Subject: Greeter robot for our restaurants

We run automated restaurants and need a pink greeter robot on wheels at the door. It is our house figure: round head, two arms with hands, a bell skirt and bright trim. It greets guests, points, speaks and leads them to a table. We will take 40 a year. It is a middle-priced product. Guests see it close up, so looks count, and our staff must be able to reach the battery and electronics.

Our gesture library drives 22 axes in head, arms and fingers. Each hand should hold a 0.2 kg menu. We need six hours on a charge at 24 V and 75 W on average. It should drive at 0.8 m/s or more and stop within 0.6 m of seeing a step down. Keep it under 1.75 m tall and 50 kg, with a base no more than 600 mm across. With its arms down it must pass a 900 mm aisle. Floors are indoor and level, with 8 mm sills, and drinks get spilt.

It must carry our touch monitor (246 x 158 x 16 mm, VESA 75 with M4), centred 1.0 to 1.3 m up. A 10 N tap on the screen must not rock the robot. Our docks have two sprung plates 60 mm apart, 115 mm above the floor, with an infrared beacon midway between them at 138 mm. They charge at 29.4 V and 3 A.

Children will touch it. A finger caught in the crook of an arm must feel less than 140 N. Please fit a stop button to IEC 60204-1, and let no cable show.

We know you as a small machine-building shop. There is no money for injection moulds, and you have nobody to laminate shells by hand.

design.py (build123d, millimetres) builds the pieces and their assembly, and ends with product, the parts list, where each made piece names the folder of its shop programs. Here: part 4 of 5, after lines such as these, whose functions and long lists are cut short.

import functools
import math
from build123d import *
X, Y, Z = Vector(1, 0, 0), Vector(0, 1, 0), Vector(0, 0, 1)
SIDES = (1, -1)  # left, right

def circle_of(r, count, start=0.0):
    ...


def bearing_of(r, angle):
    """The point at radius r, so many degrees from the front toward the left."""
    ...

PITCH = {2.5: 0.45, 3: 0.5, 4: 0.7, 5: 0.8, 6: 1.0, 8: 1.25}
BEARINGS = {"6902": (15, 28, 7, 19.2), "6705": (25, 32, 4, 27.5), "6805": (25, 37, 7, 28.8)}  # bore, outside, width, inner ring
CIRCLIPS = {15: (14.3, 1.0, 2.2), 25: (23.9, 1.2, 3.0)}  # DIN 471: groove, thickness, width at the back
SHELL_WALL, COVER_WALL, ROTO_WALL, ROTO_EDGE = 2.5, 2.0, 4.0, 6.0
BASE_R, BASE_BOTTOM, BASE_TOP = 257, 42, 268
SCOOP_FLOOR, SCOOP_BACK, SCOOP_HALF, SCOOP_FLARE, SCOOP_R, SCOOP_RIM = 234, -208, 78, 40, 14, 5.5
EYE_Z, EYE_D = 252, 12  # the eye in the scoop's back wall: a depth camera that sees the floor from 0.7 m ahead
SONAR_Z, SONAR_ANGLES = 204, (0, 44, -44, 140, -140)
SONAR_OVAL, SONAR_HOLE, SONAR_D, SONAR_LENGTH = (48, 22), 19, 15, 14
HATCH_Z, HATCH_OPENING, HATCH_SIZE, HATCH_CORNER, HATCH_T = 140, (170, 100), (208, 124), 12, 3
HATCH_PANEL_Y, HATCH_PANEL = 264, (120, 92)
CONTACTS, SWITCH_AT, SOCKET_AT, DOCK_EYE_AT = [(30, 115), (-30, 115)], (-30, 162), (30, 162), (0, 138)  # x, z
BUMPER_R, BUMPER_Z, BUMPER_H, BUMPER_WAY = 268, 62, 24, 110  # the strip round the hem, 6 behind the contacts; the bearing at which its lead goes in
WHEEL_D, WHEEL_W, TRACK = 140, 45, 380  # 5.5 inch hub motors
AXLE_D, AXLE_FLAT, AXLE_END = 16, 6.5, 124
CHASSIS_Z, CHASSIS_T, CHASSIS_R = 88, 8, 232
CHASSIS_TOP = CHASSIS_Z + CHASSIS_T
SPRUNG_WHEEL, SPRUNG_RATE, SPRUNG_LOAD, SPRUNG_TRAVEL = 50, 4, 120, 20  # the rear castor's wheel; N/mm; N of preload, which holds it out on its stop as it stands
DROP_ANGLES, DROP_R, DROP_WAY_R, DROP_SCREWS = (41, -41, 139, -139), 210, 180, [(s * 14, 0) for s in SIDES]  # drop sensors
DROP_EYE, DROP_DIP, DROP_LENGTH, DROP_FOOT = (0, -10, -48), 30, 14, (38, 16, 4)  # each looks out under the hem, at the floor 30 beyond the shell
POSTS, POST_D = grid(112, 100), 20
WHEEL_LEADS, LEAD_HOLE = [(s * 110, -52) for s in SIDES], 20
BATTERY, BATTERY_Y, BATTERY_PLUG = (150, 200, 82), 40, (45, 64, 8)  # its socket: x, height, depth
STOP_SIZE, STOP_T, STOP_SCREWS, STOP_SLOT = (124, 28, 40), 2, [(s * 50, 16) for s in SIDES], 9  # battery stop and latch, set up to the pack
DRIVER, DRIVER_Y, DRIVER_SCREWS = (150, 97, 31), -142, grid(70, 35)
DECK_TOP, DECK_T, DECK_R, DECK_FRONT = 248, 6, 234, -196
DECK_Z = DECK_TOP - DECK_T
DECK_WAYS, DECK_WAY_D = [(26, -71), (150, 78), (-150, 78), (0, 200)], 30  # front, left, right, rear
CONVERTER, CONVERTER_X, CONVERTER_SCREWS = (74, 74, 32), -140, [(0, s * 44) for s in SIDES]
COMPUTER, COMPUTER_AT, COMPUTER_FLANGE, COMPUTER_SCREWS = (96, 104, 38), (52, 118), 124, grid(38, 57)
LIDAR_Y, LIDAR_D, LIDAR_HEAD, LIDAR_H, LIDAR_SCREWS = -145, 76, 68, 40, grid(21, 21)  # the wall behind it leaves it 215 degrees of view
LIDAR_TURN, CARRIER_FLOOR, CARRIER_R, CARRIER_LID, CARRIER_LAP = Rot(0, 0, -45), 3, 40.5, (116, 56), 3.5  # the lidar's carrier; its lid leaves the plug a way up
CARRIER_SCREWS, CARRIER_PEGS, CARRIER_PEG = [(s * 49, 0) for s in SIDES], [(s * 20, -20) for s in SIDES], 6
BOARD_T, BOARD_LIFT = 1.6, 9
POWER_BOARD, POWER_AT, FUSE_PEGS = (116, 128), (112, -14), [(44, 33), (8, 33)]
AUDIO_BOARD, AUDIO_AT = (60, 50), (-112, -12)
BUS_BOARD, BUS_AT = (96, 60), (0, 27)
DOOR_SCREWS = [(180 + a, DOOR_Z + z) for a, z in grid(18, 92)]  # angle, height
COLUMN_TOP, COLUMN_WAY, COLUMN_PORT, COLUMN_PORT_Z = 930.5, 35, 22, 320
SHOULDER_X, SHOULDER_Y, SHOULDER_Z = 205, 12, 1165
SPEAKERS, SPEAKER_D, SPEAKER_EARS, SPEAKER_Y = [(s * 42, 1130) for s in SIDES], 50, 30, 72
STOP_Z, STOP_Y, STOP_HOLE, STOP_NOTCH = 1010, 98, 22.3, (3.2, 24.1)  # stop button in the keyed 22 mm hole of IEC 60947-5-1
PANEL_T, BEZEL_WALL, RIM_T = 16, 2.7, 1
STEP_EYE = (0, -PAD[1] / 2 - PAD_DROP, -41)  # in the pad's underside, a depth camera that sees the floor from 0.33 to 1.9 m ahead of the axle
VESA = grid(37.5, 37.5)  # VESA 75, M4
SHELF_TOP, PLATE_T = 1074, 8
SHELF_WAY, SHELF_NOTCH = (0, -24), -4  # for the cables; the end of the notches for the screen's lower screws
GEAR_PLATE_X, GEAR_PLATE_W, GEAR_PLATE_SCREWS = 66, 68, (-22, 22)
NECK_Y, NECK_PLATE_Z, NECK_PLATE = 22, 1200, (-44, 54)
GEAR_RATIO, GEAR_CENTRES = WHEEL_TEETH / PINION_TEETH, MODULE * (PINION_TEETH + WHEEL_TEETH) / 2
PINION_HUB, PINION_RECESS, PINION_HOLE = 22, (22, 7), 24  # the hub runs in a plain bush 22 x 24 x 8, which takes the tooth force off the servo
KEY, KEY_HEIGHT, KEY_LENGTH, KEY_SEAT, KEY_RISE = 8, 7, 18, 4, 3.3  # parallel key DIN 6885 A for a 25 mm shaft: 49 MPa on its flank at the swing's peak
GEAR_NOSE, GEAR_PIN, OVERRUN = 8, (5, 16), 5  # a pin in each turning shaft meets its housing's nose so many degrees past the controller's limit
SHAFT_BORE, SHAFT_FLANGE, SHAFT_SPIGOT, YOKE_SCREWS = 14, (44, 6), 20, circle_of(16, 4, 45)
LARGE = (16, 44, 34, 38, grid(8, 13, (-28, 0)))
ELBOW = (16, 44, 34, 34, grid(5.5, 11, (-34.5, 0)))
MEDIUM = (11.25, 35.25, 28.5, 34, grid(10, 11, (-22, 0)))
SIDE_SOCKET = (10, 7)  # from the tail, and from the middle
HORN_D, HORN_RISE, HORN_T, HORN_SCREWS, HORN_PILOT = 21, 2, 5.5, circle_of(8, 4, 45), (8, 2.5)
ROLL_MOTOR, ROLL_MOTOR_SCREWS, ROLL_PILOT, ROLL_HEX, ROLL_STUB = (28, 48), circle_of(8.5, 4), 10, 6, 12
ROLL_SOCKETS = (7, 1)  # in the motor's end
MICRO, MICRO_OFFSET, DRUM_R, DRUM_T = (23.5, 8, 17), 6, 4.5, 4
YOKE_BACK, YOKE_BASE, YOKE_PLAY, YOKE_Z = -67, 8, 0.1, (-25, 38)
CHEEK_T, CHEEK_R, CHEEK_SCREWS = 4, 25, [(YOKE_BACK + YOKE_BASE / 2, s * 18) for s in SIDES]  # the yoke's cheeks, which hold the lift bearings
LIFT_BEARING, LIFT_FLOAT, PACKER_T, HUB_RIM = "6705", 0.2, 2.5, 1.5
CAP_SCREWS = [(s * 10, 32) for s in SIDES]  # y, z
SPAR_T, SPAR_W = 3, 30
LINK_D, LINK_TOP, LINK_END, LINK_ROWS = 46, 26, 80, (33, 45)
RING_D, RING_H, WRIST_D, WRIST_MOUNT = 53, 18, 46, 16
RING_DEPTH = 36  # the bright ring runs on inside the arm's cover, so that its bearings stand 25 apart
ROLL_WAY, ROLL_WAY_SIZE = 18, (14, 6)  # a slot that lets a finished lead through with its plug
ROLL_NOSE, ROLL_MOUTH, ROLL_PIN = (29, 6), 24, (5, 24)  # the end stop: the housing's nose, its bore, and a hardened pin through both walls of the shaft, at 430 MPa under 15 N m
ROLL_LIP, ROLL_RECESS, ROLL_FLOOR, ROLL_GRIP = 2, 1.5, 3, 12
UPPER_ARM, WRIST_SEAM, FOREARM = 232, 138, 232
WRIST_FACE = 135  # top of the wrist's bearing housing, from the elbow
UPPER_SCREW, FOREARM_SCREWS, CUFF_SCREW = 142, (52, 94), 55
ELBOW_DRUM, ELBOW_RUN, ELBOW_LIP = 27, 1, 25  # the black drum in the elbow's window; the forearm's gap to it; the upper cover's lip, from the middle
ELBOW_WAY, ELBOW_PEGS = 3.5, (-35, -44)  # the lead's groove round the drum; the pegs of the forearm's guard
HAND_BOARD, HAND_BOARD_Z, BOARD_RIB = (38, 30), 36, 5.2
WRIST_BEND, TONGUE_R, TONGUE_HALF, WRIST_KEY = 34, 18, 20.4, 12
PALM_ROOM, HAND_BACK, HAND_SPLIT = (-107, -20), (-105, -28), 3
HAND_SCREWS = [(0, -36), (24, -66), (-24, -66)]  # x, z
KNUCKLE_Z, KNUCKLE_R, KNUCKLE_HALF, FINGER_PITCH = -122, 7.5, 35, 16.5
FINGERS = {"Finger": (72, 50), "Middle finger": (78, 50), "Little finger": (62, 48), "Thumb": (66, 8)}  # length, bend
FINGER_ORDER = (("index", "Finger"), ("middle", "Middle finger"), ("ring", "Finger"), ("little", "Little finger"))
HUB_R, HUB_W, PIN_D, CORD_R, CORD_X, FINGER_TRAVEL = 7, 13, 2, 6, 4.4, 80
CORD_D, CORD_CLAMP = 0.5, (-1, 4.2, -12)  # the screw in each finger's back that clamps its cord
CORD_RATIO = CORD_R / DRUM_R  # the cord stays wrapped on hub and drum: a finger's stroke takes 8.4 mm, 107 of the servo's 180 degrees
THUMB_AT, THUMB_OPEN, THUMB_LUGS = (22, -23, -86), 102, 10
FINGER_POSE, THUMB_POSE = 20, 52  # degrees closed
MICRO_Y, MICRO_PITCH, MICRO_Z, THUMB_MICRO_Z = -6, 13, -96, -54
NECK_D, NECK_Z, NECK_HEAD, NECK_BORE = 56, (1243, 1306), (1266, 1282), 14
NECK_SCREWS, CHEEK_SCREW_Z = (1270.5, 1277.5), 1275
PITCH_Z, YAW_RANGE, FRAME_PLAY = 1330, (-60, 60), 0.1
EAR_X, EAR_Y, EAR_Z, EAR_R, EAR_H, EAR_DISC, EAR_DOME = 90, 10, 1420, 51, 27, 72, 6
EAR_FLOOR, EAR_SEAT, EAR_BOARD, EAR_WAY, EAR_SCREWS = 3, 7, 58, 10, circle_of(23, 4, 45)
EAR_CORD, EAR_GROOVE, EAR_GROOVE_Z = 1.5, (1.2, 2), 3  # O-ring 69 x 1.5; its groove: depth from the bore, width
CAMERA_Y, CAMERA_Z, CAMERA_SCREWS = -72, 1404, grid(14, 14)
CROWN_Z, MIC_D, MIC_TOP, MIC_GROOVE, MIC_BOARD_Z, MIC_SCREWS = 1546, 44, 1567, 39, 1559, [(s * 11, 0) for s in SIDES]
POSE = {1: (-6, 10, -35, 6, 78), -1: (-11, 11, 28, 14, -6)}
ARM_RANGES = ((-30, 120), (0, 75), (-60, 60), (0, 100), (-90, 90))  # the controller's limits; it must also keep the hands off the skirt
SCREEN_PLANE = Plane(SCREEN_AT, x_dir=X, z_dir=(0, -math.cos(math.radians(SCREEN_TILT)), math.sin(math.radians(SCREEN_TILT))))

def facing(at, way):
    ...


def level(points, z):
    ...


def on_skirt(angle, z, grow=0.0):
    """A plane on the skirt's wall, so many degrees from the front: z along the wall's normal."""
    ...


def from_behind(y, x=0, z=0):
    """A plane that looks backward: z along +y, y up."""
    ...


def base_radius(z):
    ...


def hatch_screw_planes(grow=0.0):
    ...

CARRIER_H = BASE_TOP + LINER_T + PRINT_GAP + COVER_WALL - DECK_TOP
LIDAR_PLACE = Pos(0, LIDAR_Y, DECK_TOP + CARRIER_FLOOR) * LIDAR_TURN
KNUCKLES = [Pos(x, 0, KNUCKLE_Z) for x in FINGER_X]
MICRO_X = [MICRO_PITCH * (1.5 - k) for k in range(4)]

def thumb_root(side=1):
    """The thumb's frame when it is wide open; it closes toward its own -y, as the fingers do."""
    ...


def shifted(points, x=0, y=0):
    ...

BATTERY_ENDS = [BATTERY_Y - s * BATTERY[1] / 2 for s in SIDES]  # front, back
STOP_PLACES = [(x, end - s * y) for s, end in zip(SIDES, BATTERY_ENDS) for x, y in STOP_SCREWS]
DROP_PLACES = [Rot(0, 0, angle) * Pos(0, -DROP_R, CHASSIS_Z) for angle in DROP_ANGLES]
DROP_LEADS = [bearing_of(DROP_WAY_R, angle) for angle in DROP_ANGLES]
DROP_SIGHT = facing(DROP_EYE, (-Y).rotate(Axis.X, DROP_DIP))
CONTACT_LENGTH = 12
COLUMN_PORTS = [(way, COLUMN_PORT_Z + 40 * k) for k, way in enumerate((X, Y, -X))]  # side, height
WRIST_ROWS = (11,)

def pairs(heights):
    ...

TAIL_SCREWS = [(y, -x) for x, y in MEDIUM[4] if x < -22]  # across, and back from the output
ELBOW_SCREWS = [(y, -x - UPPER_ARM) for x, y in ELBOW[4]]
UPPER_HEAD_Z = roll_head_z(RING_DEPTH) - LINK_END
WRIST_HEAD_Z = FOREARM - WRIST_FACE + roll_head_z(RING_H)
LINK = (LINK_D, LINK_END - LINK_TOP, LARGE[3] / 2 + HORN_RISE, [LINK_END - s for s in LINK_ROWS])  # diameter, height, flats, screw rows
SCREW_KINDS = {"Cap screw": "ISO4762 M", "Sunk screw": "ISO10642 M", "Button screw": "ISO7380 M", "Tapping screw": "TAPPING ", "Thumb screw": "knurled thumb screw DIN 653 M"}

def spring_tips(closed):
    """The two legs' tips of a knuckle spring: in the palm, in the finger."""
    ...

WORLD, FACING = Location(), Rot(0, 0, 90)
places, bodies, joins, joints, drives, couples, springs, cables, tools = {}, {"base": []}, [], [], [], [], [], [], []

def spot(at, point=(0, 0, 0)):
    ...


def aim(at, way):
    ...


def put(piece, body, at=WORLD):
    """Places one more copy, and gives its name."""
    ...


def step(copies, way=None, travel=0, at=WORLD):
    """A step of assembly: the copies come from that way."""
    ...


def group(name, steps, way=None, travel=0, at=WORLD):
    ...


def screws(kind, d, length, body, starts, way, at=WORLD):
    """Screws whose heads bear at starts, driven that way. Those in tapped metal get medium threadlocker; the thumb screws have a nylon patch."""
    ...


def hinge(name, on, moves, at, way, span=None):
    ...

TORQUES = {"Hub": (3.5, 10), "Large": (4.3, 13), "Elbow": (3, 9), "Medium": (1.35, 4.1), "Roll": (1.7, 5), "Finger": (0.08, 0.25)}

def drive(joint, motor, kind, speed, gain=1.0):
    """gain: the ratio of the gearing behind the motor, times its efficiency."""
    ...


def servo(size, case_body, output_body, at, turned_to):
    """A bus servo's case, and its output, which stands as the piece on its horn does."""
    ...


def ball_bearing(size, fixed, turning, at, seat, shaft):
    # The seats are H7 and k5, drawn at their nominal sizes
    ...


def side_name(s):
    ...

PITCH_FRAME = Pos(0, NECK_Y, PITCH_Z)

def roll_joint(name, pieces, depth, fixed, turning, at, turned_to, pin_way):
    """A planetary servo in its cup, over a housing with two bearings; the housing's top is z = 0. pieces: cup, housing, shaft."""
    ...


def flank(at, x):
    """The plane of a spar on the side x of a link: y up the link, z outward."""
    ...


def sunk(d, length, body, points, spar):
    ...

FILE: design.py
def hand(s, body, at):
    """Each cord is tied to its drum, threaded through palm and finger with a long tail, and drawn out as the back is shut. With the servo held 30 degrees from its end
    and the finger open, it is pulled taut, laid round the finger's screw, clamped and cut. A cord that has stretched is set again in the same way, from outside."""
    side = side_name(s)
    palm_copy = put(f"{side.title()} palm", body, at)
    digits = [(label, piece, KNUCKLES[k if s > 0 else 3 - k], FINGER_POSE, Plane((MICRO_X[k if s > 0 else 3 - k], MICRO_Y, MICRO_Z), x_dir=Z, z_dir=-Y))
              for k, (label, piece) in enumerate(FINGER_ORDER)]
    digits.append(("thumb", "Thumb", thumb_root(s), THUMB_POSE, Plane((s * MICRO_OFFSET, MICRO_Y, THUMB_MICRO_Z), x_dir=-s * X, z_dir=-Y)))
    steps, back, clamps = [step(palm_copy)], [step(put("Hand back", body, at))], []
    for label, piece, root, closed, seat in digits:
        name, root, seat = f"{side} {label}", at * root, at * seat.location
        bent = root * Rot(-closed, 0, 0)
        finger, spring = put(piece, name, bent), put("Thumb spring" if piece == "Thumb" else "Finger spring", body, root)
        motor = put("Finger servo", body, seat), put("Finger servo drum", f"{name} drum", seat)
        steps += group(name, [step(finger), step(spring, Z, 30, bent)], -Z, 40, root)
        back.append(step(motor, Z, 30, seat))
        clamps.append(screws("Tapping screw", 2.2, 6.5, name, [CORD_CLAMP], -Y, bent))
        hinge(name, body, name, root, -X, (-closed, FINGER_TRAVEL - closed))
        if label == "index":  # it closes fully once the thumb is out of its way
            joints[-1]["after"] = {f"{side} thumb": -THUMB_POSE}
        hinge(f"{name} drum", body, f"{name} drum", seat, s * Z if piece == "Thumb" else Z)
        couples.append({"follows": f"{name} drum", "drive": name, "ratio": round(CORD_RATIO, 3), "cable": True})
        drive(name, motor, "Finger", 120, CORD_RATIO * 0.85)
        springs.append({"copy": spring, "from": [body, spot(root, spring_tips(closed)[0])], "to": [name, spot(root, spring_tips(closed)[1])]})
        cord(name, body, at, root, bent, seat, s if piece == "Thumb" else 0)
    for piece, start in (("Knuckle pin", (-KNUCKLE_HALF, 0, KNUCKLE_Z)), ("Thumb pin", (s * THUMB_AT[0] - THUMB_LUGS, *THUMB_AT[1:]))):
        joins.append([put(piece, body, at * facing(start, X).location), palm_copy, "glue"])  # a drop at one end: a punch drives it out
        steps.append(step(joins[-1][0], s * X, 80, at))
    tools.append({"on": palm_copy, "at": spot(at, (0, -25, KNUCKLE_Z + 15)), "payload_kg": 0.2})
    return steps + [*group(f"{side} hand back", back, Y, 40, at), screws("Tapping screw", 2.2, 9.5, body, [(x, HAND_SPLIT + 2.5, z) for x, z in HAND_SCREWS], -Y, at), *clamps]


def arm_frames(s):
    """Shoulder, link, upper arm, forearm (at the elbow), cuff and hand (at the wrist), as drawn."""
    swing, lift, roll, elbow, wrist = POSE[s]
    shoulder = Pos(s * SHOULDER_X, SHOULDER_Y, SHOULDER_Z) * Rot(-swing, 0, 0)
    link = shoulder * Rot(0, -s * lift, 0)
    upper = link * Rot(0, 0, -s * roll)
    forearm = upper * Pos(0, 0, -UPPER_ARM) * Rot(-elbow, 0, 0)
    cuff = forearm * Pos(0, 0, -FOREARM) * Rot(0, 0, -s * wrist)
    outward = Rot(0, 0, 0 if s > 0 else 180)
    return shoulder * outward, link * outward, upper, forearm, cuff, cuff * Rot(-WRIST_BEND, 0, 0)


def lift_drive(side, shoulder, link):
    """The lift servo between the yoke's cheeks, with a hub in a bearing on horn and idler."""
    fixed, turning = f"{side} shoulder", f"{side} link"
    motor = servo("Large", fixed, turning, shoulder * Plane.XZ.location, link * Plane.XZ.location)
    drive(f"{side} lift", motor, "Large", 60)
    steps = [step(motor), step(put("Servo guard", fixed, shoulder * Plane.XZ.location), X, 50, shoulder)]
    for k in SIDES:
        face = Plane((0, k * LARGE[3] / 2, 0), x_dir=X, z_dir=k * Y).location
        at = shoulder * face
        cheek, hub = put("Yoke cheek", fixed, at), put("Lift hub", turning, link * face * Pos(0, 0, HORN_RISE))
        bearing = ball_bearing(LIFT_BEARING, fixed, turning, at * Pos(0, 0, LIFT_FLOAT), cheek, hub)
        steps += [*group(f"{side} cheek {k}", [step(cheek), step(bearing, Z, 15, at), step(hub, Z, 15, at)], Z, 20, at),
                  screws("Sunk screw", 2.5, 8, fixed, level(LARGE[4], CHEEK_T), -Z, at)]
    return steps


def arm(s):
    """No servo is pushed into a fork: it is laid on the first plate, and the second goes on from the side."""
    side = side_name(s)
    shoulder, link, upper, forearm, cuff, palm_at = arm_frames(s)
    on_shoulder, on_link, on_upper, on_forearm, on_hand = (f"{side} {n}" for n in ("shoulder", "link", "upper arm", "forearm", "hand"))
    spans = [[v - now for v in span] for span, now in zip(ARM_RANGES, POSE[s])]
    elbow, case, horn, across = upper * Pos(0, 0, -UPPER_ARM), ELBOW[3] / 2, ELBOW[3] / 2 + HORN_RISE, Plane((0, 0, 0), x_dir=-Z, z_dir=X).location
    ring_face, wrist_face = Pos(0, 0, -LINK_END), Pos(0, 0, -WRIST_FACE)
    hinge(f"{side} lift", on_shoulder, on_link, shoulder, -Y, spans[1])
    hinge(f"{side} roll", on_link, on_upper, link * ring_face, -s * Z, spans[2])
    hinge(f"{side} elbow", on_upper, on_forearm, elbow, -X, spans[3])
    hinge(f"{side} wrist", on_forearm, on_hand, forearm * wrist_face, -s * Z, spans[4])

    steps = roll_joint(f"{side} roll", ("Shoulder link", "Bright ring", "Roll shaft"), RING_DEPTH, on_link, on_upper, link * ring_face, upper * ring_face * Rot(0, 0, 90 - 90 * s), X)
    elbow_servo = servo("Elbow", on_upper, on_forearm, elbow * across, forearm * across)
    drive(f"{side} elbow", elbow_servo, "Elbow", 90)
    for k in SIDES:
        spar = flank(upper, k * case)
        steps += [step(put("Upper spar", on_upper, spar), Z, 30, spar), sunk(3, 10, on_upper, pairs([UPPER_HEAD_Z]), spar),
                  *[step(elbow_servo, -Z, 50, spar)] * (k > 0), sunk(2.5, 6, on_upper, ELBOW_SCREWS, spar)]
    steps.append(step(put("Elbow guard", on_upper, elbow), -Z, 60, elbow))

    lower = roll_joint(f"{side} wrist", ("Wrist mount", "Wrist housing", "Wrist shaft"), RING_H, on_forearm, on_hand, forearm * wrist_face * Rot(0, 0, 90), cuff * Pos(0, 0, FOREARM) * wrist_face, Y)
    for k in SIDES:
        spar = flank(forearm, k * horn)
        fitted = [step(put("Forearm spar", on_forearm, spar), Z, 30, spar), sunk(3, 8, on_forearm, pairs([z - WRIST_FACE for z in WRIST_ROWS]), spar)]
        if k > 0:
            fitted = group(f"{side} forearm", [*lower, *fitted, step(put("Forearm guard", on_forearm, forearm), -Z, 30, spar)], Z, 50, spar)
        steps += [*fitted, sunk(2.5, 8, on_forearm, HORN_SCREWS, spar)]

    halves = [Rot(0, 0, 0), Rot(0, 0, 180)]
    for k, half in enumerate(halves):
        at = cuff * half
        spar = flank(at, case)
        steps += [step(put("Wrist spar", on_hand, spar), Z, 30, spar), sunk(3, 10, on_hand, pairs([WRIST_HEAD_Z]), spar),
                  step(put("Cuff", on_hand, at), X, 50, at), screws("Button screw", 3, 5, on_hand, [(case + SPAR_T + 2, 0, CUFF_SCREW)], -X, at)]
        if not k:
            steps += [step(put("Hand board", on_hand, cuff * Plane((0, BOARD_T / 2, HAND_BOARD_Z), x_dir=X, z_dir=-Y).location), -X, 60, cuff),
                      *group(f"{side} hand", hand(s, on_hand, palm_at), -X, 70, cuff)]
    for half in halves:
        steps += [screws("Tapping screw", 2.9, 16, on_hand, [(TONGUE_HALF + 1, 0, 0)], -X, cuff * half),
                  step(put("Forearm cover", on_forearm, forearm * half), X, 40, forearm * half),
                  screws("Button screw", 3, 5, on_forearm, [(horn + SPAR_T + 2, 0, -z) for z in FOREARM_SCREWS], -X, forearm * half),
                  step(put("Upper arm cover", on_upper, upper * half), X, 40, upper * half),
                  screws("Button screw", 3, 5, on_upper, [(case + SPAR_T + 2, 0, -UPPER_SCREW)], -X, upper * half)]

    for k in SIDES:
        flat, fork = (flank(link * Rot(0, 0, 90), k * (LINK[2] + by)) for by in (0, PACKER_T))
        steps += [step(put("Fork packer", on_link, flat), Z, 30, flat), step(put("Fork plate", on_link, fork), Z, 30, fork), sunk(3, 10, on_link, pairs([-z for z in LINK_ROWS]), fork),
                  *(group(f"{side} lift drive", lift_drive(side, shoulder, link), -Z, 70, fork) if k > 0 else ()), sunk(2.5, 10, on_link, HORN_SCREWS, fork)]
    seat = YOKE_BACK + YOKE_BASE
    yoke, bush = put("Shoulder yoke", on_shoulder, shoulder), put("Cable bush", on_shoulder, shoulder * facing((seat, 0, 0), X).location)
    joins.append([bush, yoke, "press"])  # rubber, 0.6 oversize
    return [step(yoke, X, 20, shoulder), step(bush, X, 60, shoulder), screws("Cap screw", 4, 14, on_shoulder, [(seat, y, z) for y, z in YOKE_SCREWS], -X, shoulder),
            *group(f"{side} arm", steps, X, 80, shoulder),
            *[screws("Button screw", 4, 12, on_shoulder, [(x, k * (LARGE[3] / 2 + CHEEK_T), z) for x, z in CHEEK_SCREWS], -k * Y, shoulder) for k in SIDES],
            step(put("Shoulder cap", on_shoulder, shoulder), X, 140, shoulder), screws("Cap screw", 3, 12, on_shoulder, [(seat + 4, y, z) for y, z in CAP_SCREWS], -X, shoulder)]


def ear_plane(s, x):
    return Plane((s * x, EAR_Y, EAR_Z), x_dir=s * Y, z_dir=s * X).location


def head():
    upright = PITCH_FRAME * Plane((0, 0, 0), x_dir=Z, z_dir=X).location
    motor = servo("Medium", "neck", "head", upright, upright)
    hinge("head pitch", "neck", "head", PITCH_FRAME, X, (-20, 20))
    drive("head pitch", motor, "Medium", 45)
    steps = []
    for s in SIDES:
        cheek = flank(PITCH_FRAME, s * MEDIUM[3] / 2)
        steps += [step(put("Neck cheek", "neck", cheek), Z, 40, cheek), sunk(3, 10, "neck", pairs([CHEEK_SCREW_Z - PITCH_Z]), cheek),
                  *[step(motor, -Z, 50, cheek)] * (s > 0), sunk(2.5, 6, "neck", [(u, -v) for u, v in TAIL_SCREWS], cheek)]
    sleeve, trim = (put(piece, "neck", Pos(0, NECK_Y)) for piece in ("Neck sleeve", "Neck ring"))
    joins.append([trim, sleeve, "glue"])
    steps += [*group("neck sleeve", [step(sleeve), step(trim, -Z, 15)], Z, 130), screws("Sunk screw", 3, 10, "neck", [(0, NECK_Y + NECK_D / 2, z) for z in NECK_SCREWS], -Y)]
    camera = Plane((0, CAMERA_Y, CAMERA_Z), x_dir=X, z_dir=-Y).location
    steps += [*group("head frame", [step(put("Head frame", "head")), step(put("Camera", "head", camera), -Y, 30),
                                    screws("Tapping screw", 2.2, 6.5, "head", level(CAMERA_SCREWS, BOARD_T), -Z, camera)], Z, 50),
              *[sunk(2.5, 8, "head", HORN_SCREWS, flank(PITCH_FRAME, s * (MEDIUM[3] / 2 + HORN_RISE + FRAME_PLAY))) for s in SIDES]]
    face, visor, window, crown = put("Head front", "head"), put("Visor", "head"), put("Visor window", "head"), Pos(0, EAR_Y, MIC_BOARD_Z)
    joins.extend([[visor, face, "glue"], [window, face, "glue"]])
    steps += [step(face, -Y, 130),
              *group("microphones", [step(put("Microphone cap", "head", Pos(0, EAR_Y))), step(put("Microphone array", "head", crown), -Z, 30),
                                     screws("Tapping screw", 2.2, 6.5, "head", level(MIC_SCREWS, -BOARD_T), Z, crown)], Y, 60),
              step(put("Head back", "head"), Y, 130), step(visor, (0, -0.38, 1), 220), step(window, -Y, 30)]
    for s in SIDES:
        at = ear_plane(s, EAR_X)
        ring, disc = put("Ear ring", "head", at), put("Ear disc", "head", at * Pos(0, 0, EAR_H - EAR_SEAT))
        o_ring = put("O-ring", "head", at * Pos(0, 0, EAR_H - EAR_SEAT + EAR_GROOVE_Z))
        joins.extend([[o_ring, disc, "press"], [o_ring, ring, "press"]])
        steps += [step(ring, Z, 30, at), step(put("Ear light board", "head", at * Pos(0, 0, EAR_FLOOR)), Z, 40, at),
                  screws("Tapping screw", 2.9, 16, "head", level(EAR_SCREWS, EAR_FLOOR + BOARD_T), -Z, at),
                  *group(f"{side_name(s)} ear disc", [step(disc), step(o_ring, -Z, 10, at)], Z, 20, at)]
    return steps


def lidar():
    """It goes in by the skirt's door, past the column and down through the liner, and comes out that way for service."""
    steps = [step(put("Lidar carrier", "base", Pos(0, LIDAR_Y, DECK_TOP))), step(put("Lidar", "base", LIDAR_PLACE), Z, 40),
             screws("Sunk screw", 3, 8, "base", level(LIDAR_SCREWS, -CARRIER_FLOOR), Z, LIDAR_PLACE)]

    def by_the_door(copies, x=0, lift=150):
        return {"put": copies, "path": [spot(WORLD, move) for move in ((0, 0, lift), (85 - x, 40, 0), (0, 215, 0), (-85, 0, 0), (0, 200, 0))]}

    return [{"group": "lidar", "steps": steps}, by_the_door(["@lidar"]),
            *[by_the_door(screws("Thumb screw", 5, 30, "base", [(x, y + LIDAR_Y, DECK_TOP + CARRIER_H)], -Z)["put"], x, 140) for x, y in CARRIER_SCREWS]]


def battery_and_hatch():
    door, rocker = put("Hatch", "base"), put("Main switch", "base", from_behind(HATCH_PANEL_Y, *SWITCH_AT))
    eye = put("Docking eye", "base", from_behind(HATCH_PANEL_Y, *DOCK_EYE_AT))
    joins.extend([[rocker, door, "snap"], [eye, door, "glue"]])  # the switch's own barbs are not drawn
    behind = HATCH_PANEL_Y - SHELL_WALL
    fittings = [step(door), step(rocker, Y, 30), step(eye, Y, 30), step(put("Charge socket", "base", from_behind(HATCH_PANEL_Y, *SOCKET_AT)), Y, 30),
                step(put("Charge socket nut", "base", from_behind(behind - 3, *SOCKET_AT)), -Y, 40),
                step([put("Charging contact", "base", from_behind(HATCH_PANEL_Y, *at)) for at in CONTACTS], Y, 30),
                step([put("Washer M6", "base", from_behind(behind - 1.6, *at)) for at in CONTACTS], -Y, 40),
                step([put("Nut M6", "base", from_behind(behind - 6.8, *at)) for at in CONTACTS], -Y, 40)]
    return [step(put("Battery", "base", Pos(0, BATTERY_Y, CHASSIS_TOP)), Y, 340), step(put("Battery stop", "base", Pos(0, BATTERY_ENDS[1], CHASSIS_TOP)), Y, 140),
            screws("Thumb screw", 5, 10, "base", level(STOP_PLACES[2:], CHASSIS_TOP + STOP_T), -Z), *group("hatch", fittings, Y, 50),
            step(put("Skirt door", "base"), Y, 80),
            *[screws("Button screw", 4, 8, "base", [at.origin], -at.z_dir) for at in (*hatch_screw_planes(HATCH_T - 0.5), *(on_skirt(*place, HATCH_T - 0.5) for place in DOOR_SCREWS))]]


# ================================================================ cords and cables
# The ties that hold each cable on both sides of a joint, and along deck and column, are left out
BEND = 4  # a cable's bend radius, in diameters
POWER_SOCKETS = {"battery": (20, 56), "bumper": (45, 56), "dock": (-26, 58), "cord": (-40, 58), "switch": (-52, 27), "sense": (-52, 5), "stop": (-52, -22),
                 "wheels": (39, -48), "servos": (3, -48), "logic": (-28, -56), "run": (-16, -58)}
BUS_SOCKETS = {"supply": (0, -20), "host": (-22, -25), "yaw": (-24, 24), "pitch": (-10, 24), "left ear": (20, 24), "right ear": (11, 24),
               **{f"{side_name(s)} {branch}": (s * 32, y) for s in SIDES for branch, y in (("shoulder", -14), ("forearm", -1.5), ("swing", 11))}}
AUDIO_SOCKETS = {"supply": (-12, 19), "line": (10, 19), "left": (23, 6), "right": (23, -7)}
HAND_SOCKETS = {"bus": (0, 11), **{k: (6.6 * (k - 2), -9.5) for k in range(5)}}
EAR_SOCKET = (0, 13)


def run(d, finish, *stretches):
    """A cable through stretches (body, frame, corner, corner, ...), rounded at each corner."""
    corners = [(body, (at * Pos(Vector(p))).position) for body, at, *way in stretches for p in way]
    legs = [b - a for (_, a), (_, b) in zip(corners, corners[1:])]
    wanted = [0, *(BEND * d * math.tan(math.radians(a.get_angle(b)) / 2) for a, b in zip(legs, legs[1:])), 0]
    shares = [min(1, (leg.length - 0.2) / max(a + b, 0.01)) for leg, a, b in zip(legs, wanted, wanted[1:])]
    through = [(*corners[0], legs[0])]
    for k, (body, corner) in enumerate(corners[1:-1]):
        back = wanted[k + 1] * min(shares[k:k + 2])
        through += [(body, corner - legs[k].normalized() * back, legs[k]), (body, corner + legs[k + 1].normalized() * back, legs[k + 1])]
    through.append((*corners[-1], legs[-1]))
    kept = [now for before, now in zip([None] + through, through) if not before or before[0] != now[0] or (now[1] - before[1]).length > 0.5 or now is through[-1]]
    cables.append({"d": d, "finish": finish, "through": [[body, spot(WORLD, p), aim(WORLD, way)] for body, p, way in kept]})


def lead(d, *corners, finish="black rubber"):
    run(d, finish, ("base", WORLD, *corners))


def cores(d, finishes, apart, *stretches):
    """Single cores side by side, each so far from the next."""
    for k, finish in enumerate(finishes):
        shift = Pos(Vector(apart) * (k - (len(finishes) - 1) / 2))
        run(d, f"{finish} plastic", *[(body, shift * at, *way) for body, at, *way in stretches])


def pair(d, *corners):
    cores(d, ("red", "black"), (0.75 * d, 0.75 * d, 0.3 * d), ("base", WORLD, *corners))


def plug(sockets, name, height):
    """A plug's place on its board, and a corner so far above it."""
    centre, z = (POWER_AT, DECK_TOP) if sockets is POWER_SOCKETS else (AUDIO_AT, DECK_TOP) if sockets is AUDIO_SOCKETS else (BUS_AT, SHELF_TOP)
    (x, y), = shifted([sockets[name]], *centre)
    return [(x, y, z + BOARD_LIFT + BOARD_T + h) for h in (0, height)]


def down(at, *heights):
    return [(*at, z) for z in heights]


def cord(name, body, palm_at, root, bent, seat, thumb):
    """A finger's cord: from its drum, through the palm, round the hub to the clamp."""
    lap = FINGER_TRAVEL / 2  # at mid-travel the cord runs square onto hub and drum
    floor = CORD_CLAMP[1] + CORD_D
    wrap = [*(Vector(CORD_X, -CORD_R - 0.2, 0).rotate(Axis.X, lap + 30 * k) for k in range(3)), (CORD_X, floor, 0.5 - CORD_R), (CORD_CLAMP[0] + 1.5, floor, CORD_CLAMP[2] + 1.5)]
    if thumb:
        x, y, z = thumb * THUMB_AT[0] - CORD_X, THUMB_AT[1] + CORD_R, THUMB_AT[2]
        way = (body, palm_at, (x, y + 9, z + 9), (x, y + 1, z + 1), (x, y - 1, z - 4.5))
        start = Vector(-DRUM_R, 0, DRUM_T / 2 + 0.4).rotate(Axis.Z, thumb * (THUMB_POSE - lap) * CORD_RATIO)
    else:
        way = (body, root, (CORD_X, -CORD_R, 15), (CORD_X, -CORD_R, 11))
        start = Vector(0, -DRUM_R, DRUM_T / 2 + 0.4).rotate(Axis.Z, (FINGER_POSE - lap) * CORD_RATIO)
    run(CORD_D, "braided cord", (f"{name} drum", seat, start), way, (name, bent, *wrap))


COMPUTER_FRONT, COMPUTER_TOP = COMPUTER_AT[1] - COMPUTER[1] / 2, DECK_TOP + COMPUTER[2]
FRONT_WAY, LEFT_WAY, RIGHT_WAY, REAR_WAY = DECK_WAYS
SENSORS = [*(f"sonar {k}" for k in range(len(SONAR_ANGLES))), *(f"drop {k}" for k in range(len(DROP_ANGLES))), "docking eye"]


def on_top(**sockets_at):
    """Sockets in a computer's lid, where a hand reaches them through the skirt's door."""
    return {name: ((x, y, COMPUTER_TOP), Z) for name, (x, y) in sockets_at.items()}


# The sockets of the bought units: place, and the way it looks
NAVIGATION_PORTS = {**on_top(power=(16, 126), link=(16, 108), bus=(30, 86), wheels=(52, 86), sense=(76, 86), steps=(44, 108)),
                    **on_top(**{name: (16 + 14 * (k % 5), 160 - 14 * (k // 5)) for k, name in enumerate(SENSORS)}),
                    "lidar": ((47, COMPUTER_FRONT, 256), -Y), "floor camera": ((70, COMPUTER_FRONT, 256), -Y)}
INTERACTION_PORTS = {**on_top(power=(-84, 108), link=(-16, 108), screen=(-20, 86), camera=(-50, 86), microphones=(-36, 86)), "audio": ((-85, COMPUTER_FRONT, 278), -Y)}
DRIVER_PORTS = {"supply": ((21, DRIVER_Y + DRIVER[1] / 2, 114), Y), "CAN": ((36, DRIVER_Y + DRIVER[1] / 2, 114), Y), "run": ((6, DRIVER_Y + DRIVER[1] / 2, 114), Y),
                **{s: ((s * (DRIVER[0] / 2 - 10), -135, 116), s * X) for s in SIDES}}
CONVERTER_PORTS = {"supply": ((CONVERTER_X + CONVERTER[0] / 2, -20, DECK_Z - 16), X),
                   **{name: ((CONVERTER_X + x, CONVERTER[1] / 2, DECK_Z - 18), Y) for name, x in (("navigation", 6), ("interaction", -10), ("audio", -26))}}


def port(ports, name, length):
    """A socket of a bought unit, and a corner so far in front of it."""
    at, way = ports[name]
    return [at, tuple(Vector(at) + way * length)]


def through(way, dx, dy, *heights):
    return down((way[0] + dx, way[1] + dy), *heights)

def wire_base():
    red, grey = "red plastic", "grey plastic"
    x, z = BATTERY_PLUG[0], CHASSIS_TOP + BATTERY_PLUG[1]
    lead(7, (x, BATTERY_ENDS[1] - BATTERY_PLUG[2], z), (x, 180, z), (165, 140, 180), *through(LEFT_WAY, 6, 2, 200, 318), *plug(POWER_SOCKETS, "battery", 59)[::-1], finish=red)
    x, z = SOCKET_AT
    lead(4, (x, HATCH_PANEL_Y - 14, z), (x, 215, z), (100, 185, 140), (146, 125, 140), *through(LEFT_WAY, -4, 7, 160, 312), *plug(POWER_SOCKETS, "cord", 53)[::-1], finish=red)
    for s, (x, z), colour in zip(SIDES, CONTACTS, (red, "black plastic")):
        lead(2.5, (x, HATCH_PANEL_Y - CONTACT_LENGTH, z), (x, 222, z), (75, 190, z + 3 * s), (140, 128, z + 3 * s), *through(LEFT_WAY, -7, 1.5 * s - 1, 130 + 3 * s, 300 + 1.5 * s),
             *[(u - 2 * s, v, w) for u, v, w in plug(POWER_SOCKETS, "dock", 41.4 + 1.5 * s)[::-1]], finish=colour)
    x, z = SWITCH_AT
    pair(1.6, (x, HATCH_PANEL_Y - 17, z), (x, 215, z), (10, 205, 106), (95, 170, 106), (135, 112, 106), (150, 85, 106), *through(LEFT_WAY, -1, -7, 150, 292), *plug(POWER_SOCKETS, "switch", 33.4)[::-1])
    inside, (x, y) = bearing_of(CHASSIS_R + 6, BUMPER_WAY), bearing_of(base_radius(BUMPER_Z), BUMPER_WAY)  # up between chassis plate and shell
    lead(2.5, (x, y, BUMPER_Z), *down(inside, BUMPER_Z, 175), *through(LEFT_WAY, 4, -7.5, 175, 283.6), *plug(POWER_SOCKETS, "bumper", 25)[::-1], finish="yellow plastic")
    lead(6, *plug(POWER_SOCKETS, "wheels", 62), *through(FRONT_WAY, -5, -1, 320.6), *port(DRIVER_PORTS, "supply", 21.5)[::-1], finish=red)
    lead(3, *port(DRIVER_PORTS, "CAN", 16), *through(FRONT_WAY, 4, -6, 200, 300), (45, -50, 300), *port(NAVIGATION_PORTS, "wheels", 16)[::-1], finish=grey)
    lead(2.5, *port(DRIVER_PORTS, "run", 16), *through(FRONT_WAY, -2, 7, 200, 306), *plug(POWER_SOCKETS, "run", 47.4)[::-1], finish="yellow plastic")
    lead(4, *plug(POWER_SOCKETS, "sense", 46), *port(NAVIGATION_PORTS, "sense", 18.6)[::-1], finish=grey)
    lead(4, *plug(POWER_SOCKETS, "logic", 30), *through(FRONT_WAY, 6, 5, 288.6, 214), (0, -50, 214), *port(CONVERTER_PORTS, "supply", 35)[::-1], finish=red)
    for s, (x, y) in zip(SIDES, WHEEL_LEADS):
        lead(6, (s * AXLE_END, 0, WHEEL_D / 2), (s * 75, 0, WHEEL_D / 2), (s * 72, y, 55), *down((x, y), 55, 120), (s * 88, -84, 120), *port(DRIVER_PORTS, s, 27)[::-1])
    lead(4, *port(CONVERTER_PORTS, "navigation", 42), *through(RIGHT_WAY, 5, 3, 238, 322), *port(NAVIGATION_PORTS, "power", 36)[::-1], finish=red)
    lead(4, *port(CONVERTER_PORTS, "interaction", 36), *through(RIGHT_WAY, 0, -5, 306), *port(INTERACTION_PORTS, "power", 20)[::-1], finish=red)
    lead(3, *port(CONVERTER_PORTS, "audio", 42), *through(RIGHT_WAY, -7, 1, 238, 286), *plug(AUDIO_SOCKETS, "supply", 27)[::-1], finish=red)
    lead(1.6, *plug(AUDIO_SOCKETS, "supply", 17), *down(POSTS[1], 276, DECK_TOP + 8), finish="black plastic")  # ties the frame to ground
    lead(3, *port(INTERACTION_PORTS, "audio", 26), *plug(AUDIO_SOCKETS, "line", 24)[::-1])
    lead(4, *port(NAVIGATION_PORTS, "link", 18), *port(INTERACTION_PORTS, "link", 18)[::-1], finish=grey)
    from_lidar = [tuple((LIDAR_PLACE * Pos(0, LIDAR_D / 2 + by, 8)).position) for by in (0, 22)]
    slack = [(26, -86, 259), (-15, -86, 259), (-15, -56, 256)]  # it lets the carrier rise until its plug is in reach
    lead(3, *from_lidar, *slack, *port(NAVIGATION_PORTS, "lidar", 122)[::-1], finish=grey)
    lead(2.5, (0, SCOOP_BACK + 8, EYE_Z), (0, -190, EYE_Z), (70, -184, EYE_Z), (70, 46, EYE_Z), *port(NAVIGATION_PORTS, "floor camera", 12)[::-1], finish=grey)
    starts = []
    for angle in SONAR_ANGLES:
        x, y = bearing_of(BASE_R + 1.3 - SONAR_LENGTH, angle)
        starts.append([(x, y, SONAR_Z), (x * 0.85, y * 0.85, SONAR_Z)] + [(x / 3, -120, SONAR_Z)] * (y < 0 and angle != 0))
    for at, (x, y) in zip(DROP_PLACES, DROP_LEADS):
        tail = [tuple((at * DROP_SIGHT.location * Pos(0, 0, -DROP_LENGTH - by)).position) for by in (0, 32)]
        starts.append([*tail, *down((x, y), CHASSIS_Z - 10, 194), *[(x / 2, -110, 194), (x / 2, 130, 194)] * (y < 0)])
    starts.append([(DOCK_EYE_AT[0], y, DOCK_EYE_AT[1]) for y in (HATCH_PANEL_Y - 8, 225)])
    for k, (name, start) in enumerate(zip(SENSORS, starts)):
        rise = 16 + 3 * (k % 5) + 16 * (k // 5)
        lead(2.5, *start, *through(REAR_WAY, 3.2 * (k % 5 - 2), 4 * (k // 5) - 6, max(start[-1][2], 170), COMPUTER_TOP + rise), *port(NAVIGATION_PORTS, name, rise)[::-1], finish=grey)


def up_the_column(port, across, rise, at):
    """In through one of the column's ports, and up to the chest."""
    way, z = COLUMN_PORTS[port][0], COLUMN_PORTS[port][1] + rise
    middle = way * Vector(at).dot(way) + Z.cross(way) * across
    return [tuple(middle + way * (45 - middle.dot(way)) + Z * z), tuple(middle + Z * z), *down(at, z + 60, COLUMN_TOP + 25)]


def wire_chest():
    grey, way_y, above = "grey plastic", SHELF_WAY[1], SHELF_TOP + 45
    lead(6, *plug(POWER_SOCKETS, "servos", 52), (80, -8, 316), *up_the_column(0, -3, -2, (0, -8)), *down((0, way_y - 5), 1050, SHELF_TOP + 12), (0, way_y - 14, above - 6), (0, way_y - 14, above + 20),
         *plug(BUS_SOCKETS, "supply", 54)[::-1], finish="red plastic")
    lead(3, *port(NAVIGATION_PORTS, "bus", 49), *up_the_column(1, -4.5, -3, (0, 0)), *down((-8, way_y - 2), 1045, above - 8), *plug(BUS_SOCKETS, "host", 26)[::-1], finish=grey)
    cores(2.2, ("yellow", "orange"), (1.5, 1.5, 1.2),  # a twin lead for each contact of the stop button
          ("base", WORLD, *plug(POWER_SOCKETS, "stop", 36), (72, 6, 306), *up_the_column(0, 4, 0, (6, 6)), (0, 25, STOP_Z), (0, STOP_Y - 40, STOP_Z)))
    for s, (x, z), name in zip(SIDES, SPEAKERS, ("left", "right")):
        pair(1.6, *plug(AUDIO_SOCKETS, name, 110), *up_the_column(2, -3 * s, 0, (-8.5, 3 * s - 1)), (x, 68, 1040), (x, 68, 1082), (x - s * 2, 36, 1122), (x - s * 6, 36, z), (x - s * 6, SPEAKER_Y - 20, z))
    panel = [tuple(SCREEN_PLANE.from_local_coords((0, 0, -depth))) for depth in (PANEL_T, 75)]
    lead(5, *port(INTERACTION_PORTS, "screen", 49), *up_the_column(1, 0, 3, (9, -2)), *down((7, way_y), 1040, 1090), *panel[::-1])
    eye = [tuple(SCREEN_PLANE.from_local_coords(Vector(STEP_EYE) + (0, 6.5, -by))) for by in (EYE_D / 2, 70)]
    lead(2.5, *port(NAVIGATION_PORTS, "steps", 55), *up_the_column(1, -1, -4.5, (6, -8)), *eye[::-1], finish=grey)
    swing_socket = SHOULDER_Z - GEAR_CENTRES - LARGE[1] + SIDE_SOCKET[0]
    for s in SIDES:
        start, x = plug(BUS_SOCKETS, f"{side_name(s)} swing", 22), s * (GEAR_PLATE_X + LARGE[3] / 2 - SIDE_SOCKET[1])
        lead(3, *start, (s * 50, 55, start[1][2] - 4), (x, 55, swing_socket), (x, SHOULDER_Y + LARGE[2] / 2, swing_socket))
    x, y, z = SIDE_SOCKET[0] - MEDIUM[1], NECK_Y - GEAR_CENTRES - MEDIUM[2] / 2, NECK_PLATE_Z - MEDIUM[3] / 2 - SIDE_SOCKET[1]
    lead(3, *plug(BUS_SOCKETS, "yaw", 40), (-18, 10, 1130), *down((x, y - 16), 1145, z), (x, y, z))


def wire_head():
    def through_neck(x, y):
        return [("base", WORLD, (x, NECK_Y + y, 1140)), ("neck", WORLD, (x, NECK_Y + y, NECK_HEAD[1] + 4))]

    def past_servo(x, s):
        y = NECK_Y + s * (MEDIUM[2] / 2 + 5)
        return [("neck", WORLD, (x * 2, y, NECK_HEAD[1] + 10), (x * 2, y + s, PITCH_Z - 25)), ("head", WORLD, (x * 5, y + s * 10, PITCH_Z + 15), (x, EAR_Y + 8 + 5 * s, EAR_Z - 45))]

    run(3, "black rubber", ("base", WORLD, *plug(BUS_SOCKETS, "pitch", 30)), through_neck(0, 0)[0], ("neck", WORLD, (0, NECK_Y, PITCH_Z - MEDIUM[1])))
    for s, name, end in ((1, "camera", [(2, CAMERA_Y + 35, CAMERA_Z + 8), (0, CAMERA_Y + 20, CAMERA_Z), (0, CAMERA_Y, CAMERA_Z)]), (-1, "microphones", down((0, EAR_Y), 1480, MIC_BOARD_Z - BOARD_T))):
        x = 2 * s
        run(2.5, "grey plastic", ("base", WORLD, *port(INTERACTION_PORTS, name, 49), *up_the_column(1, 3.5 + s, -3 + 2 * s, (-2.5 + 2 * s, 8)), *down((-4 + x, SHELF_WAY[1] + 5), 1040, 1105), (x - 8, 8, 1128)),
            *through_neck(x, -4), *past_servo(x, -1), ("head", WORLD, (x, EAR_Y + 3, CAMERA_Z + 8), *end))
    for s in SIDES:
        x, ear = 2 * s, ear_plane(s, EAR_X + EAR_FLOOR + BOARD_T)
        cores(0.8, ("red", "black"), (0.7, 0.7, 0.3), ("base", WORLD, *plug(BUS_SOCKETS, f"{side_name(s)} ear", 35)), *through_neck(x, 4.5), *past_servo(x, 1),
            ("head", WORLD, (x, EAR_Y + 13, EAR_Z), (s * 60, EAR_Y, EAR_Z)), ("head", ear, (0, 0, 14), (*EAR_SOCKET, 14), (*EAR_SOCKET, 0)))


def wire_arm(s):
    side = side_name(s)
    shoulder, link, upper, forearm, cuff, palm_at = arm_frames(s)
    on_shoulder, on_link, on_upper, on_forearm, on_hand = (f"{side} {n}" for n in ("shoulder", "link", "upper arm", "forearm", "hand"))
    tail, ring, servo_top, motor_top = -LARGE[1], -LINK_END - RING_DEPTH, ELBOW[1] - UPPER_ARM, ROLL_RECESS + ROLL_FLOOR + ROLL_MOTOR[1] - WRIST_FACE
    bus = functools.partial(run, 3, "black rubber")

    def into_shaft(branch, by):
        return ("base", WORLD, *plug(BUS_SOCKETS, f"{side} {branch}", 26), *down((s * 24.5, SHOULDER_Y + by), SHOULDER_Z - 30, SHOULDER_Z), (s * 50, SHOULDER_Y + by, SHOULDER_Z))

    bus(into_shaft("shoulder", -2), (on_shoulder, shoulder, (YOKE_BACK, 0, 2), (tail, 0, 2)))
    socket_x, socket_y, under_servo = tail + SIDE_SOCKET[0], SIDE_SOCKET[1], -LARGE[2] / 2
    bus((on_shoulder, shoulder, (socket_x, socket_y, under_servo), (socket_x, socket_y, -28), (socket_x, 19, -53), (-56, 14, -53), (-56, 5, -29)),
        (on_link, link, (-32, 0, -31), (-ROLL_MOTOR[0] / 2, 0, -31)))
    way = 90 + s * (90 + POSE[s][2])  # where the ring's slot stands, seen from the upper arm
    round_nose = [(*circle_of(21, 1, way + (90 - way) * k)[0], ring - 7.5) for k in ((1,) if s > 0 else (0.45, 1))]
    bus(into_shaft("forearm", 2), (on_shoulder, shoulder, (YOKE_BACK, 0, -2.5), (-50, 0, -2.5), (-50, -8, -26), (-31, -21, -36), (-33, -20, -58), (-58, -13, -58), (-58, -2, -35)),
        (on_link, link, (-40, 0, -37), (-ROLL_WAY, 0, -37), (-ROLL_WAY, -4 * s, ring + 25), (-ROLL_WAY, -4 * s, ring - 7.5)),
        (on_upper, upper, *round_nose, (6, 21, servo_top + 12), (10, -21, servo_top + 12), (10, -21, servo_top + 42), (-9, 0, servo_top + 42), (-9, 0, servo_top)))
    groove = ELBOW_DRUM - ELBOW_WAY / 2
    round_drum = [(0, y, -z - UPPER_ARM) for y, z in circle_of(groove / math.cos(math.radians(15)), 12, 15)[:2]]
    slack = [(0, -5, -32), (14, -3, -39), (14, 19, -45), (-10, 19, -52)]  # a turn that closes as the elbow bends
    bus((on_upper, upper, *down((0, 0), servo_top, servo_top + 14), (0, groove, servo_top + 14), *round_drum),
        (on_forearm, forearm, *slack, *down((0, ROLL_SOCKETS[0]), motor_top + 14, motor_top)))
    under = -WRIST_FACE - RING_H
    loop = [(11, -21, FOREARM + under - 13), (16, -18, HAND_BOARD_Z - 9), (-4, -20, HAND_BOARD_Z - 9)]  # the slack for the wrist's turn
    board = cuff * Plane((0, -BOARD_T / 2, HAND_BOARD_Z), x_dir=X, z_dir=-Y).location
    bus((on_forearm, forearm, *down((0, ROLL_SOCKETS[1]), motor_top, motor_top + 14), *down((0, -ROLL_WAY), motor_top + 14, under - 7)),
        (on_hand, cuff, *loop), (on_hand, board, (*HAND_SOCKETS["bus"], 19), (*HAND_SOCKETS["bus"], 0)))
    servo_end = MICRO_Z + MICRO_OFFSET + MICRO[0] / 2
    for k, x in enumerate((*MICRO_X[:1:-1], 0, *MICRO_X[1::-1])):
        slot = (k - 2) * 1.4
        end = [(math.copysign(12 + abs(x) / 4, x), -1, -44), (math.copysign(12 + abs(x) / 4, x), -1, -62), (x * 0.9, -1, servo_end + 6), (x * 0.9, -1, servo_end)] if x else [(6, -5, -36), (6, -2, THUMB_MICRO_Z + MICRO[1] / 2)]
        cores(0.7, ("brown", "red", "orange"), (cuff * Pos(0.3, 0.7, 0)).position - cuff.position, (on_hand, board, (*HAND_SOCKETS[k], 0), (*HAND_SOCKETS[k], 11)), (on_hand, cuff, (slot, -10, 20.5)), (on_hand, palm_at, (slot, 0, 6), (slot, -1, -24), *end))


# Supply rails; the currents are the peaks, with every motor stalled at once
#   Battery, 24 V (21 to 29.4), 55 A of its 60: to the power board, where each rail has its own fuse.
#   Logic rail, 3 A, fuse 5 A: through the main switch to the logic converter and to both NC contacts of the stop button.
#   Wheel rail, 2 x 15 A, fuse 30 A, and servo rail, 22 A, fuse 25 A: each through two relays in series, one on each contact of the stop button.
#     The second contact also feeds the resistor that charges each rail, so either contact alone isolates both rails.
#     Either contact, the bumper strip, the charger's plug or the computer drops a latch, which stays down until the computer sends a reset.
#     The strip ends in a resistor, so that a break in its lead drops the latch too.
#     The stop is of category 1 (IEC 60204-1). The latch takes the run signal from the wheel driver, which brakes at 1.8 m/s2, as hard as the tyres grip:
#     0.56 s and 0.28 m from 1 m/s. Each of the wheel rail's relays hangs on a capacitor of its own for 0.8 to 2 s, and then opens, whatever the driver does.
#     The servo rail opens at once. A resistor then shorts each rail, and the arms sink at about 50 degrees a second.
#     The wheels' resistor has a resettable fuse, which trips above 1.5 A (3.4 of its 5 W): wheeled at walking pace, the robot runs free.
#   The servo rail runs up the column to the bus board, which has a resettable fuse for each branch:
#     swing 2.5 A (3 A); lift and roll 3.5 A (4 A); elbow, wrist and hand 3.8 A (4 A); head 2.4 A (3 A); ear lights at 12 V (0.2 A).
#     A bus lead has two 0.5 mm2 FEP cores and a twisted pair in a tough PUR jacket, on 8 A Nano-Fit plugs of 11 x 5, which pass every bore and slot on its way.
#   12 V, 10 A: logic converter, to both computers and the audio board; the screen, and at 5 V lidar, cameras, microphones and sensors, hang on the computers.
#   7.4 V, 3 A: each hand board, behind its own 1.5 A fuse, to its five finger servos.
#   Charging, 29.4 V and 3 A: contacts and socket each have their own diode, so that the contacts are dead off the dock; then a 7.5 A fuse.
#     The charger's plug links the socket's third pin to minus, which drops the latch: with the cord in, no drive has power.
# Drivers and inputs
#   Hub motors, their Hall sensors and encoders: wheel driver, one cable each; the driver takes CAN from the navigation computer, and its run signal from the power board.
#   Arm and head servos carry their own drivers and encoders, and share an RS-485 bus with their supply; its master is the bus board, on the navigation computer's USB.
#     The elbow servos' own current limit is set to 2.5 N m, which with the forearm's weight is at most 128 N between the covers' round cheeks.
#   Finger servos: pulses from the hand board, which ends each arm's bus. No axis has a holding brake, and there is no fan: it works on level floors.
#   Lidar, five ultrasonic sensors, floor camera, step camera, four drop sensors and the docking eye astern: navigation computer. It slows for what lies low ahead,
#     and stops on a drop, or when the wheels' current or its inertial sensor tell of a touch. At 1 m/s it needs floor for 0.49 m ahead of the axle, and the step camera sees 1.9.
#     Astern, and wherever that camera has not seen floor, it keeps to 0.2 m/s, and stops in 30 of the 58 mm that the drop sensors give.
#   Sense lead from the power board: the volts behind each contact of the stop button and behind each of the four relays, so that one that sticks shows;
#     the volts of dock and cord; the reset, and the line that drops the latch.
#   Screen, camera, microphones, audio board with both speakers: interaction computer.
def wire_up():
    wire_base()
    wire_chest()
    wire_head()
    for s in SIDES:
        wire_arm(s)


# ================================================================ the product
PINK, BLACK = "#e8238c paint", "black paint"
ALUMINIUM, STEEL = "aluminium 6061-T6", "mild steel S235"
MADE = {  # (material, finish): pieces
    ("PA6", "#b9b7ae paint"): ["Base shell"],
    ("PA6", PINK): ["Skirt"],
    ("PA12", "#b9b7ae paint"): ["Hatch"],
    ("PA12", "#5a5550 paint"): ["Sonar window"],
    ("PA12", PINK): ["Skirt door", "Torso front", "Torso back", "Head front", "Head back", "Shoulder cap", "Upper arm cover", "Forearm cover", "Cuff"],
    ("PA12", "black plastic"): ["Slot wall", "Drop holder", "Servo guard", "Elbow guard", "Forearm guard", "Lidar carrier"],
    ("PA12", BLACK): ["Waist", "Screen bezel", "Microphone cap", "Left palm", "Right palm", "Hand back", *FINGERS],
    ("PA12", "white plastic"): ["Head frame"],
    ("ABS", PINK): ["Neck sleeve"],
    ("PA12", "chrome paint"): ["Lower band", "Upper band", "Visor"],
    ("ABS", "chrome"): ["Ear ring", "Neck ring"],
    ("ABS", "black plastic"): ["Slot liner"],
    ("resin", "#1d1220 plastic"): ["Visor window"],
    ("acrylic", "#c5d6e4 plastic"): ["Ear disc"],
    ("acetal (POM)", "black plastic"): ["Skid", "Rear skid", "Skirt peg", "Shell spacer"],
    ("brass C360", "nickel"): ["Charging contact"],
    ("stainless steel 304", "stainless steel"): ["Screen rim"],
    (STEEL, BLACK): ["Chassis plate", "Column tube", "Column foot", "Waist flange", "Column cap"],
    (STEEL, "zinc steel"): ["Axle clamp"],
    ("steel DC01", "zinc steel"): ["Battery cage", "Battery stop", "Screen bracket"],
    ("steel C45", "blackened steel"): ["Shoulder shaft", "Pinion", "Shoulder gear", "Neck gear"],
    (ALUMINIUM, "aluminium"): ["Deck", "Deck post", "Axle block", "Chest floor", "Chest post", "Chest shelf", "Shoulder plate", "Neck plate", "Shoulder housing", "Neck housing",
                               "Shoulder spacer", "Neck spacer", "Shoulder collar", "Neck collar", "Neck shaft", "Neck cheek", "Roll shaft", "Wrist mount", "Wrist housing",
                               "Shoulder inner spacer", "Neck inner spacer", "Roll spacer", "Roll inner spacer", "Wrist shaft", "Wrist spar", "Lift hub"],
    (ALUMINIUM, "#151515 anodised"): ["Shoulder yoke", "Yoke cheek", "Fork plate", "Fork packer", "Shoulder link", "Upper spar", "Forearm spar"],
    (ALUMINIUM, "polished aluminium"): ["Bright ring"],
    ("FR4", "green plastic"): ["Power board", "Servo bus board", "Audio board", "Hand board", "Ear light board"],
}
SAME = {"Neck gear": "Shoulder gear", "Neck collar": "Shoulder collar"}  # one piece serves both joints


def tapped(d, starts, way, depth, male=False, pitch=None):
    return [{"male": male, "d": d, "pitch": pitch or PITCH[d], "from": list(at), "to": list(Vector(at) + way * depth)} for at in starts]


def unit(name, grams, finish="black plastic", threads=(), **more):
    return {"bought": name, "grams": grams, "finish": finish, **({"threads": list(threads)} if threads else {}), **more}


def bought():
    hub = "hub motor 5.5 inch, 24 V 150 W, 3.5 N m, Hall sensors and 1024-line encoder"
    roll = "brushless planetary bus servo 28 x 48, 24 V (20 to 30) 1 A peak, 350:1, 1.7 N m rated, 5 N m stall, absolute encoder, 6 mm hexagon shaft"
    micro = "micro servo 23.5 x 8 x 17, 7.4 V 0.5 A, 0.25 N m stall, 180 degrees, with cord drum"
    spring = "stainless torsion spring, wire 0.6, 6 coils of 5.4, wound 35 degrees when open"
    parts = {
        "Hub motor axle": unit(hub, 160, "zinc steel"), "Hub motor wheel": unit(hub, 2400, "black rubber"),  # the stator's mass is counted with the wheel
        "Battery": unit("lithium battery pack 24 V 20 Ah, 150 x 200 x 82, with 60 A protection board, thermistor and XT60 socket", 4200, "blue plastic"),
        "Battery pad": unit("self-adhesive soft foam tape 20 x 3, 160 long", 0.6, "black rubber", material="foam"),
        "Wheel driver": unit("dual hub motor driver 24 V 2 x 15 A, CAN, regenerative, with a wired 24 V run input that brakes on a set ramp when it falls", 430, "#151515 anodised"),
        "Logic converter": unit("DC converter 24 V to 12 V 10 A, potted", 280, "aluminium"),
        "Navigation computer": unit("fanless navigation computer 12 V 15 W, with inertial sensor, CAN, and analogue and digital inputs and outputs", 520, "aluminium"),
        "Interaction computer": unit("fanless interaction computer 12 V 10 W, 4 GB and 32 GB", 480, "aluminium"),
        "Lidar": unit("scanning lidar 25 m, 5 V 2 W", 190, threads=tapped(3, level(LIDAR_SCREWS, 0), Z, 7)),
        "Ultrasonic sensor": unit("ultrasonic range sensor 15 mm, 5 V", 6, "#5a5550 plastic"),
        "Docking eye": unit("infrared docking receiver 12 mm, 5 V", 3),
        "Floor camera": unit("time-of-flight depth camera 12 mm, 90 degrees, 5 V", 4),
        "Step camera": unit("time-of-flight depth camera 12 mm, 90 degrees, to 3 m, 5 V, with a side lead", 4),
        "Drop sensor": unit("infrared distance sensor 12 mm, 20 to 300 mm, 5 V", 4),
        "Bumper strip": unit("touch-sensitive rubber edge 24 x 19, 1.6 m long, with an 8.2 kilohm end resistor", 400, "black rubber", material="rubber EPDM"),
        "Main switch": {"bought": "SWITCH rocker"},
        "Charge socket": unit("charge socket GX16, 3 poles, 7 A", 14, "nickel", tapped(16, [(0, 0, 0)], -Z, 10, True, 1)),
        "Charge socket nut": unit("panel nut M16x1", 3, "nickel", tapped(16, [(0, 0, 0)], Z, 3, pitch=1)),
        "Stop button": unit("latching emergency stop button 22 mm, 2 NC, 24 V 3 A", 45, "red plastic", tapped(22, [(0, 0, 0)], -Z, 14, True, 1)),
        "Stop button nut": unit("panel nut M22x1", 3, threads=tapped(22, [(0, 0, 0)], Z, 5, pitch=1)),
        "Speaker": unit("speaker 50 mm, 8 ohm 5 W", 60),
        "Touch panel": unit("touch monitor 10.1 inch, 12 V 6 W, open frame, VESA 75", 620, "#14142c plastic", tapped(4, level(VESA, -PANEL_T), Z, 6)),
        "Camera": unit("USB camera module 2 megapixel, 5 V", 18),
        "Microphone array": unit("USB array of four microphones, 5 V", 6, "green plastic"),
        "Roll motor": unit(roll, 100, "steel", tapped(2.5, level(ROLL_MOTOR_SCREWS, 0), Z, 6)), "Roll motor shaft": unit(roll, 6, "steel"),
        "Finger servo": unit(micro, 8), "Finger servo drum": unit(micro, 1, "white plastic"),
        "Finger spring": unit(spring, 0.3, "stainless steel", material="stainless spring steel 301", flexible=True),
        "Thumb spring": unit(spring, 0.3, "stainless steel", material="stainless spring steel 301", flexible=True),
        "Knuckle pin": unit(f"ground stainless rod {PIN_D} h9, {2 * KNUCKLE_HALF} long", 1.7, "stainless steel", material="stainless steel 304"),
        "Thumb pin": {"bought": f"ISO2338 {PIN_D}x{2 * THUMB_LUGS}"},
        "Key": unit(f"parallel key DIN 6885 A {KEY}x{KEY_HEIGHT}x{KEY_LENGTH}", 7, "steel", material="steel C45"),
        "Board spacer": unit(f"nylon spacer 6 x 3.2 x {BOARD_LIFT}", 0.2, "white plastic", material="PA6"),
        "Cable bush": unit("EPDM cable bush for a 20 mm hole", 1.5, "black rubber", material="rubber EPDM"),
        **{f"Stop pin {d}x{length}": unit(f"hardened dowel pin ISO 8734 A {d}x{length} m6, 58 HRC", round(d * d * length / 162, 1), "steel", material="bearing steel 100Cr6")
           for d, length in (GEAR_PIN, ROLL_PIN)},
        "Plain bush": unit(f"polymer plain bush {PINION_HUB} x {PINION_HOLE} x {PLATE_T}, dry running, for an H7 bore", 0.8, "grey plastic", material="PA6-GF30"),
        "O-ring": {"bought": f"ORING {EAR_DISC - 2 * EAR_CORD:.0f}x{EAR_CORD}"},
        "Insert M4": {"bought": "INSERT M4x4"}, "Washer M6": {"bought": "ISO7089 M6"}, "Nut M6": {"bought": "ISO4032 M6"}, "Lock nut M8": {"bought": "ISO7040 M8"},
    }
    sprung = f"spring-loaded swivel castor {SPRUNG_WHEEL} mm, 40 kg, {SPRUNG_TRAVEL} mm of travel at {SPRUNG_RATE} N/mm, preloaded to {SPRUNG_LOAD} N on its stop at a height of {CHASSIS_Z}"
    for kind, name in (("Castor", "swivel castor 63 mm, 40 kg"), ("Sprung castor", sprung)):
        parts |= {f"{kind} plate": unit(name, 130, "zinc steel"), f"{kind} fork": unit(name, 150, "zinc steel"), f"{kind} wheel": unit(name, 90, "grey rubber")}
    for size, (nose, tail, width, thick, holes), grams, amps in (("Large", LARGE, 170, 2.5), ("Elbow", ELBOW, 150, 1.8), ("Medium", MEDIUM, 74, 1.2)):
        name = "brushless bus servo {} x {} x {}, 24 V (20 to 30) {} A peak, 350:1, {} N m rated, {} N m stall, metal case, ball bearings, absolute encoder".format(nose + tail, width, thick, amps, *TORQUES[size])
        parts[f"{size} servo"] = unit(name, grams, threads=[t for s in SIDES for t in tapped(2.5, level(holes, s * thick / 2), -s * Z, 5)])
        parts[f"{size} servo horn"] = unit(name, 10, "#151515 anodised", [t for s in SIDES for t in tapped(2.5, level(HORN_SCREWS, s * (thick / 2 + HORN_RISE)), -s * Z, HORN_T)])
    parts |= {f"Bearing {size} {ring}": {"bought": f"BEARING {size}"} for size in BEARINGS if size != LIFT_BEARING for ring in ("inner", "outer")}
    parts |= {f"Bearing {LIFT_BEARING} {ring}": unit("thin-section ball bearing 6705, 25 x 32 x 4, 0.8 kN static", 3.5, "steel", material="bearing steel 100Cr6") for ring in ("inner", "outer")}
    parts |= {f"Circlip {d}": unit(f"circlip DIN 471 {d}", round(d * d / 330, 1), "blackened steel", material="spring steel", flexible=True) for d in CIRCLIPS}
    for name in places:
        kind, _, size = name.rpartition(" ")
        if kind in SCREW_KINDS:
            parts[name] = {"bought": SCREW_KINDS[kind] + size.lstrip("M")}
        elif kind == "Grommet":
            parts[name] = unit("EPDM grommet for a hole of {} in a wall of {}".format(*size.split("x")), 3, "black rubber", material="rubber EPDM")
    for length, grams in ((10, 11), (30, 14)):
        parts[f"Thumb screw M5x{length}"] |= {"grams": grams, "finish": "zinc steel", "threads": tapped(5, [(0, 0, 0)], -Z, length, True)}
    parts["Tapping screw 2.2x6.5"]["finish"] = "blackened steel"
    return parts


def both(**moves):
    return {f"{side} {joint}": value for joint, value in moves.items() for side in ("left", "right")}


def fingers(side, by):
    return {f"{side} {label}": by for label in ("index", "middle", "ring", "little")} | {f"{side} thumb": -abs(by)}


def placed(name, piece):
    return [at * piece for at in places[name]]
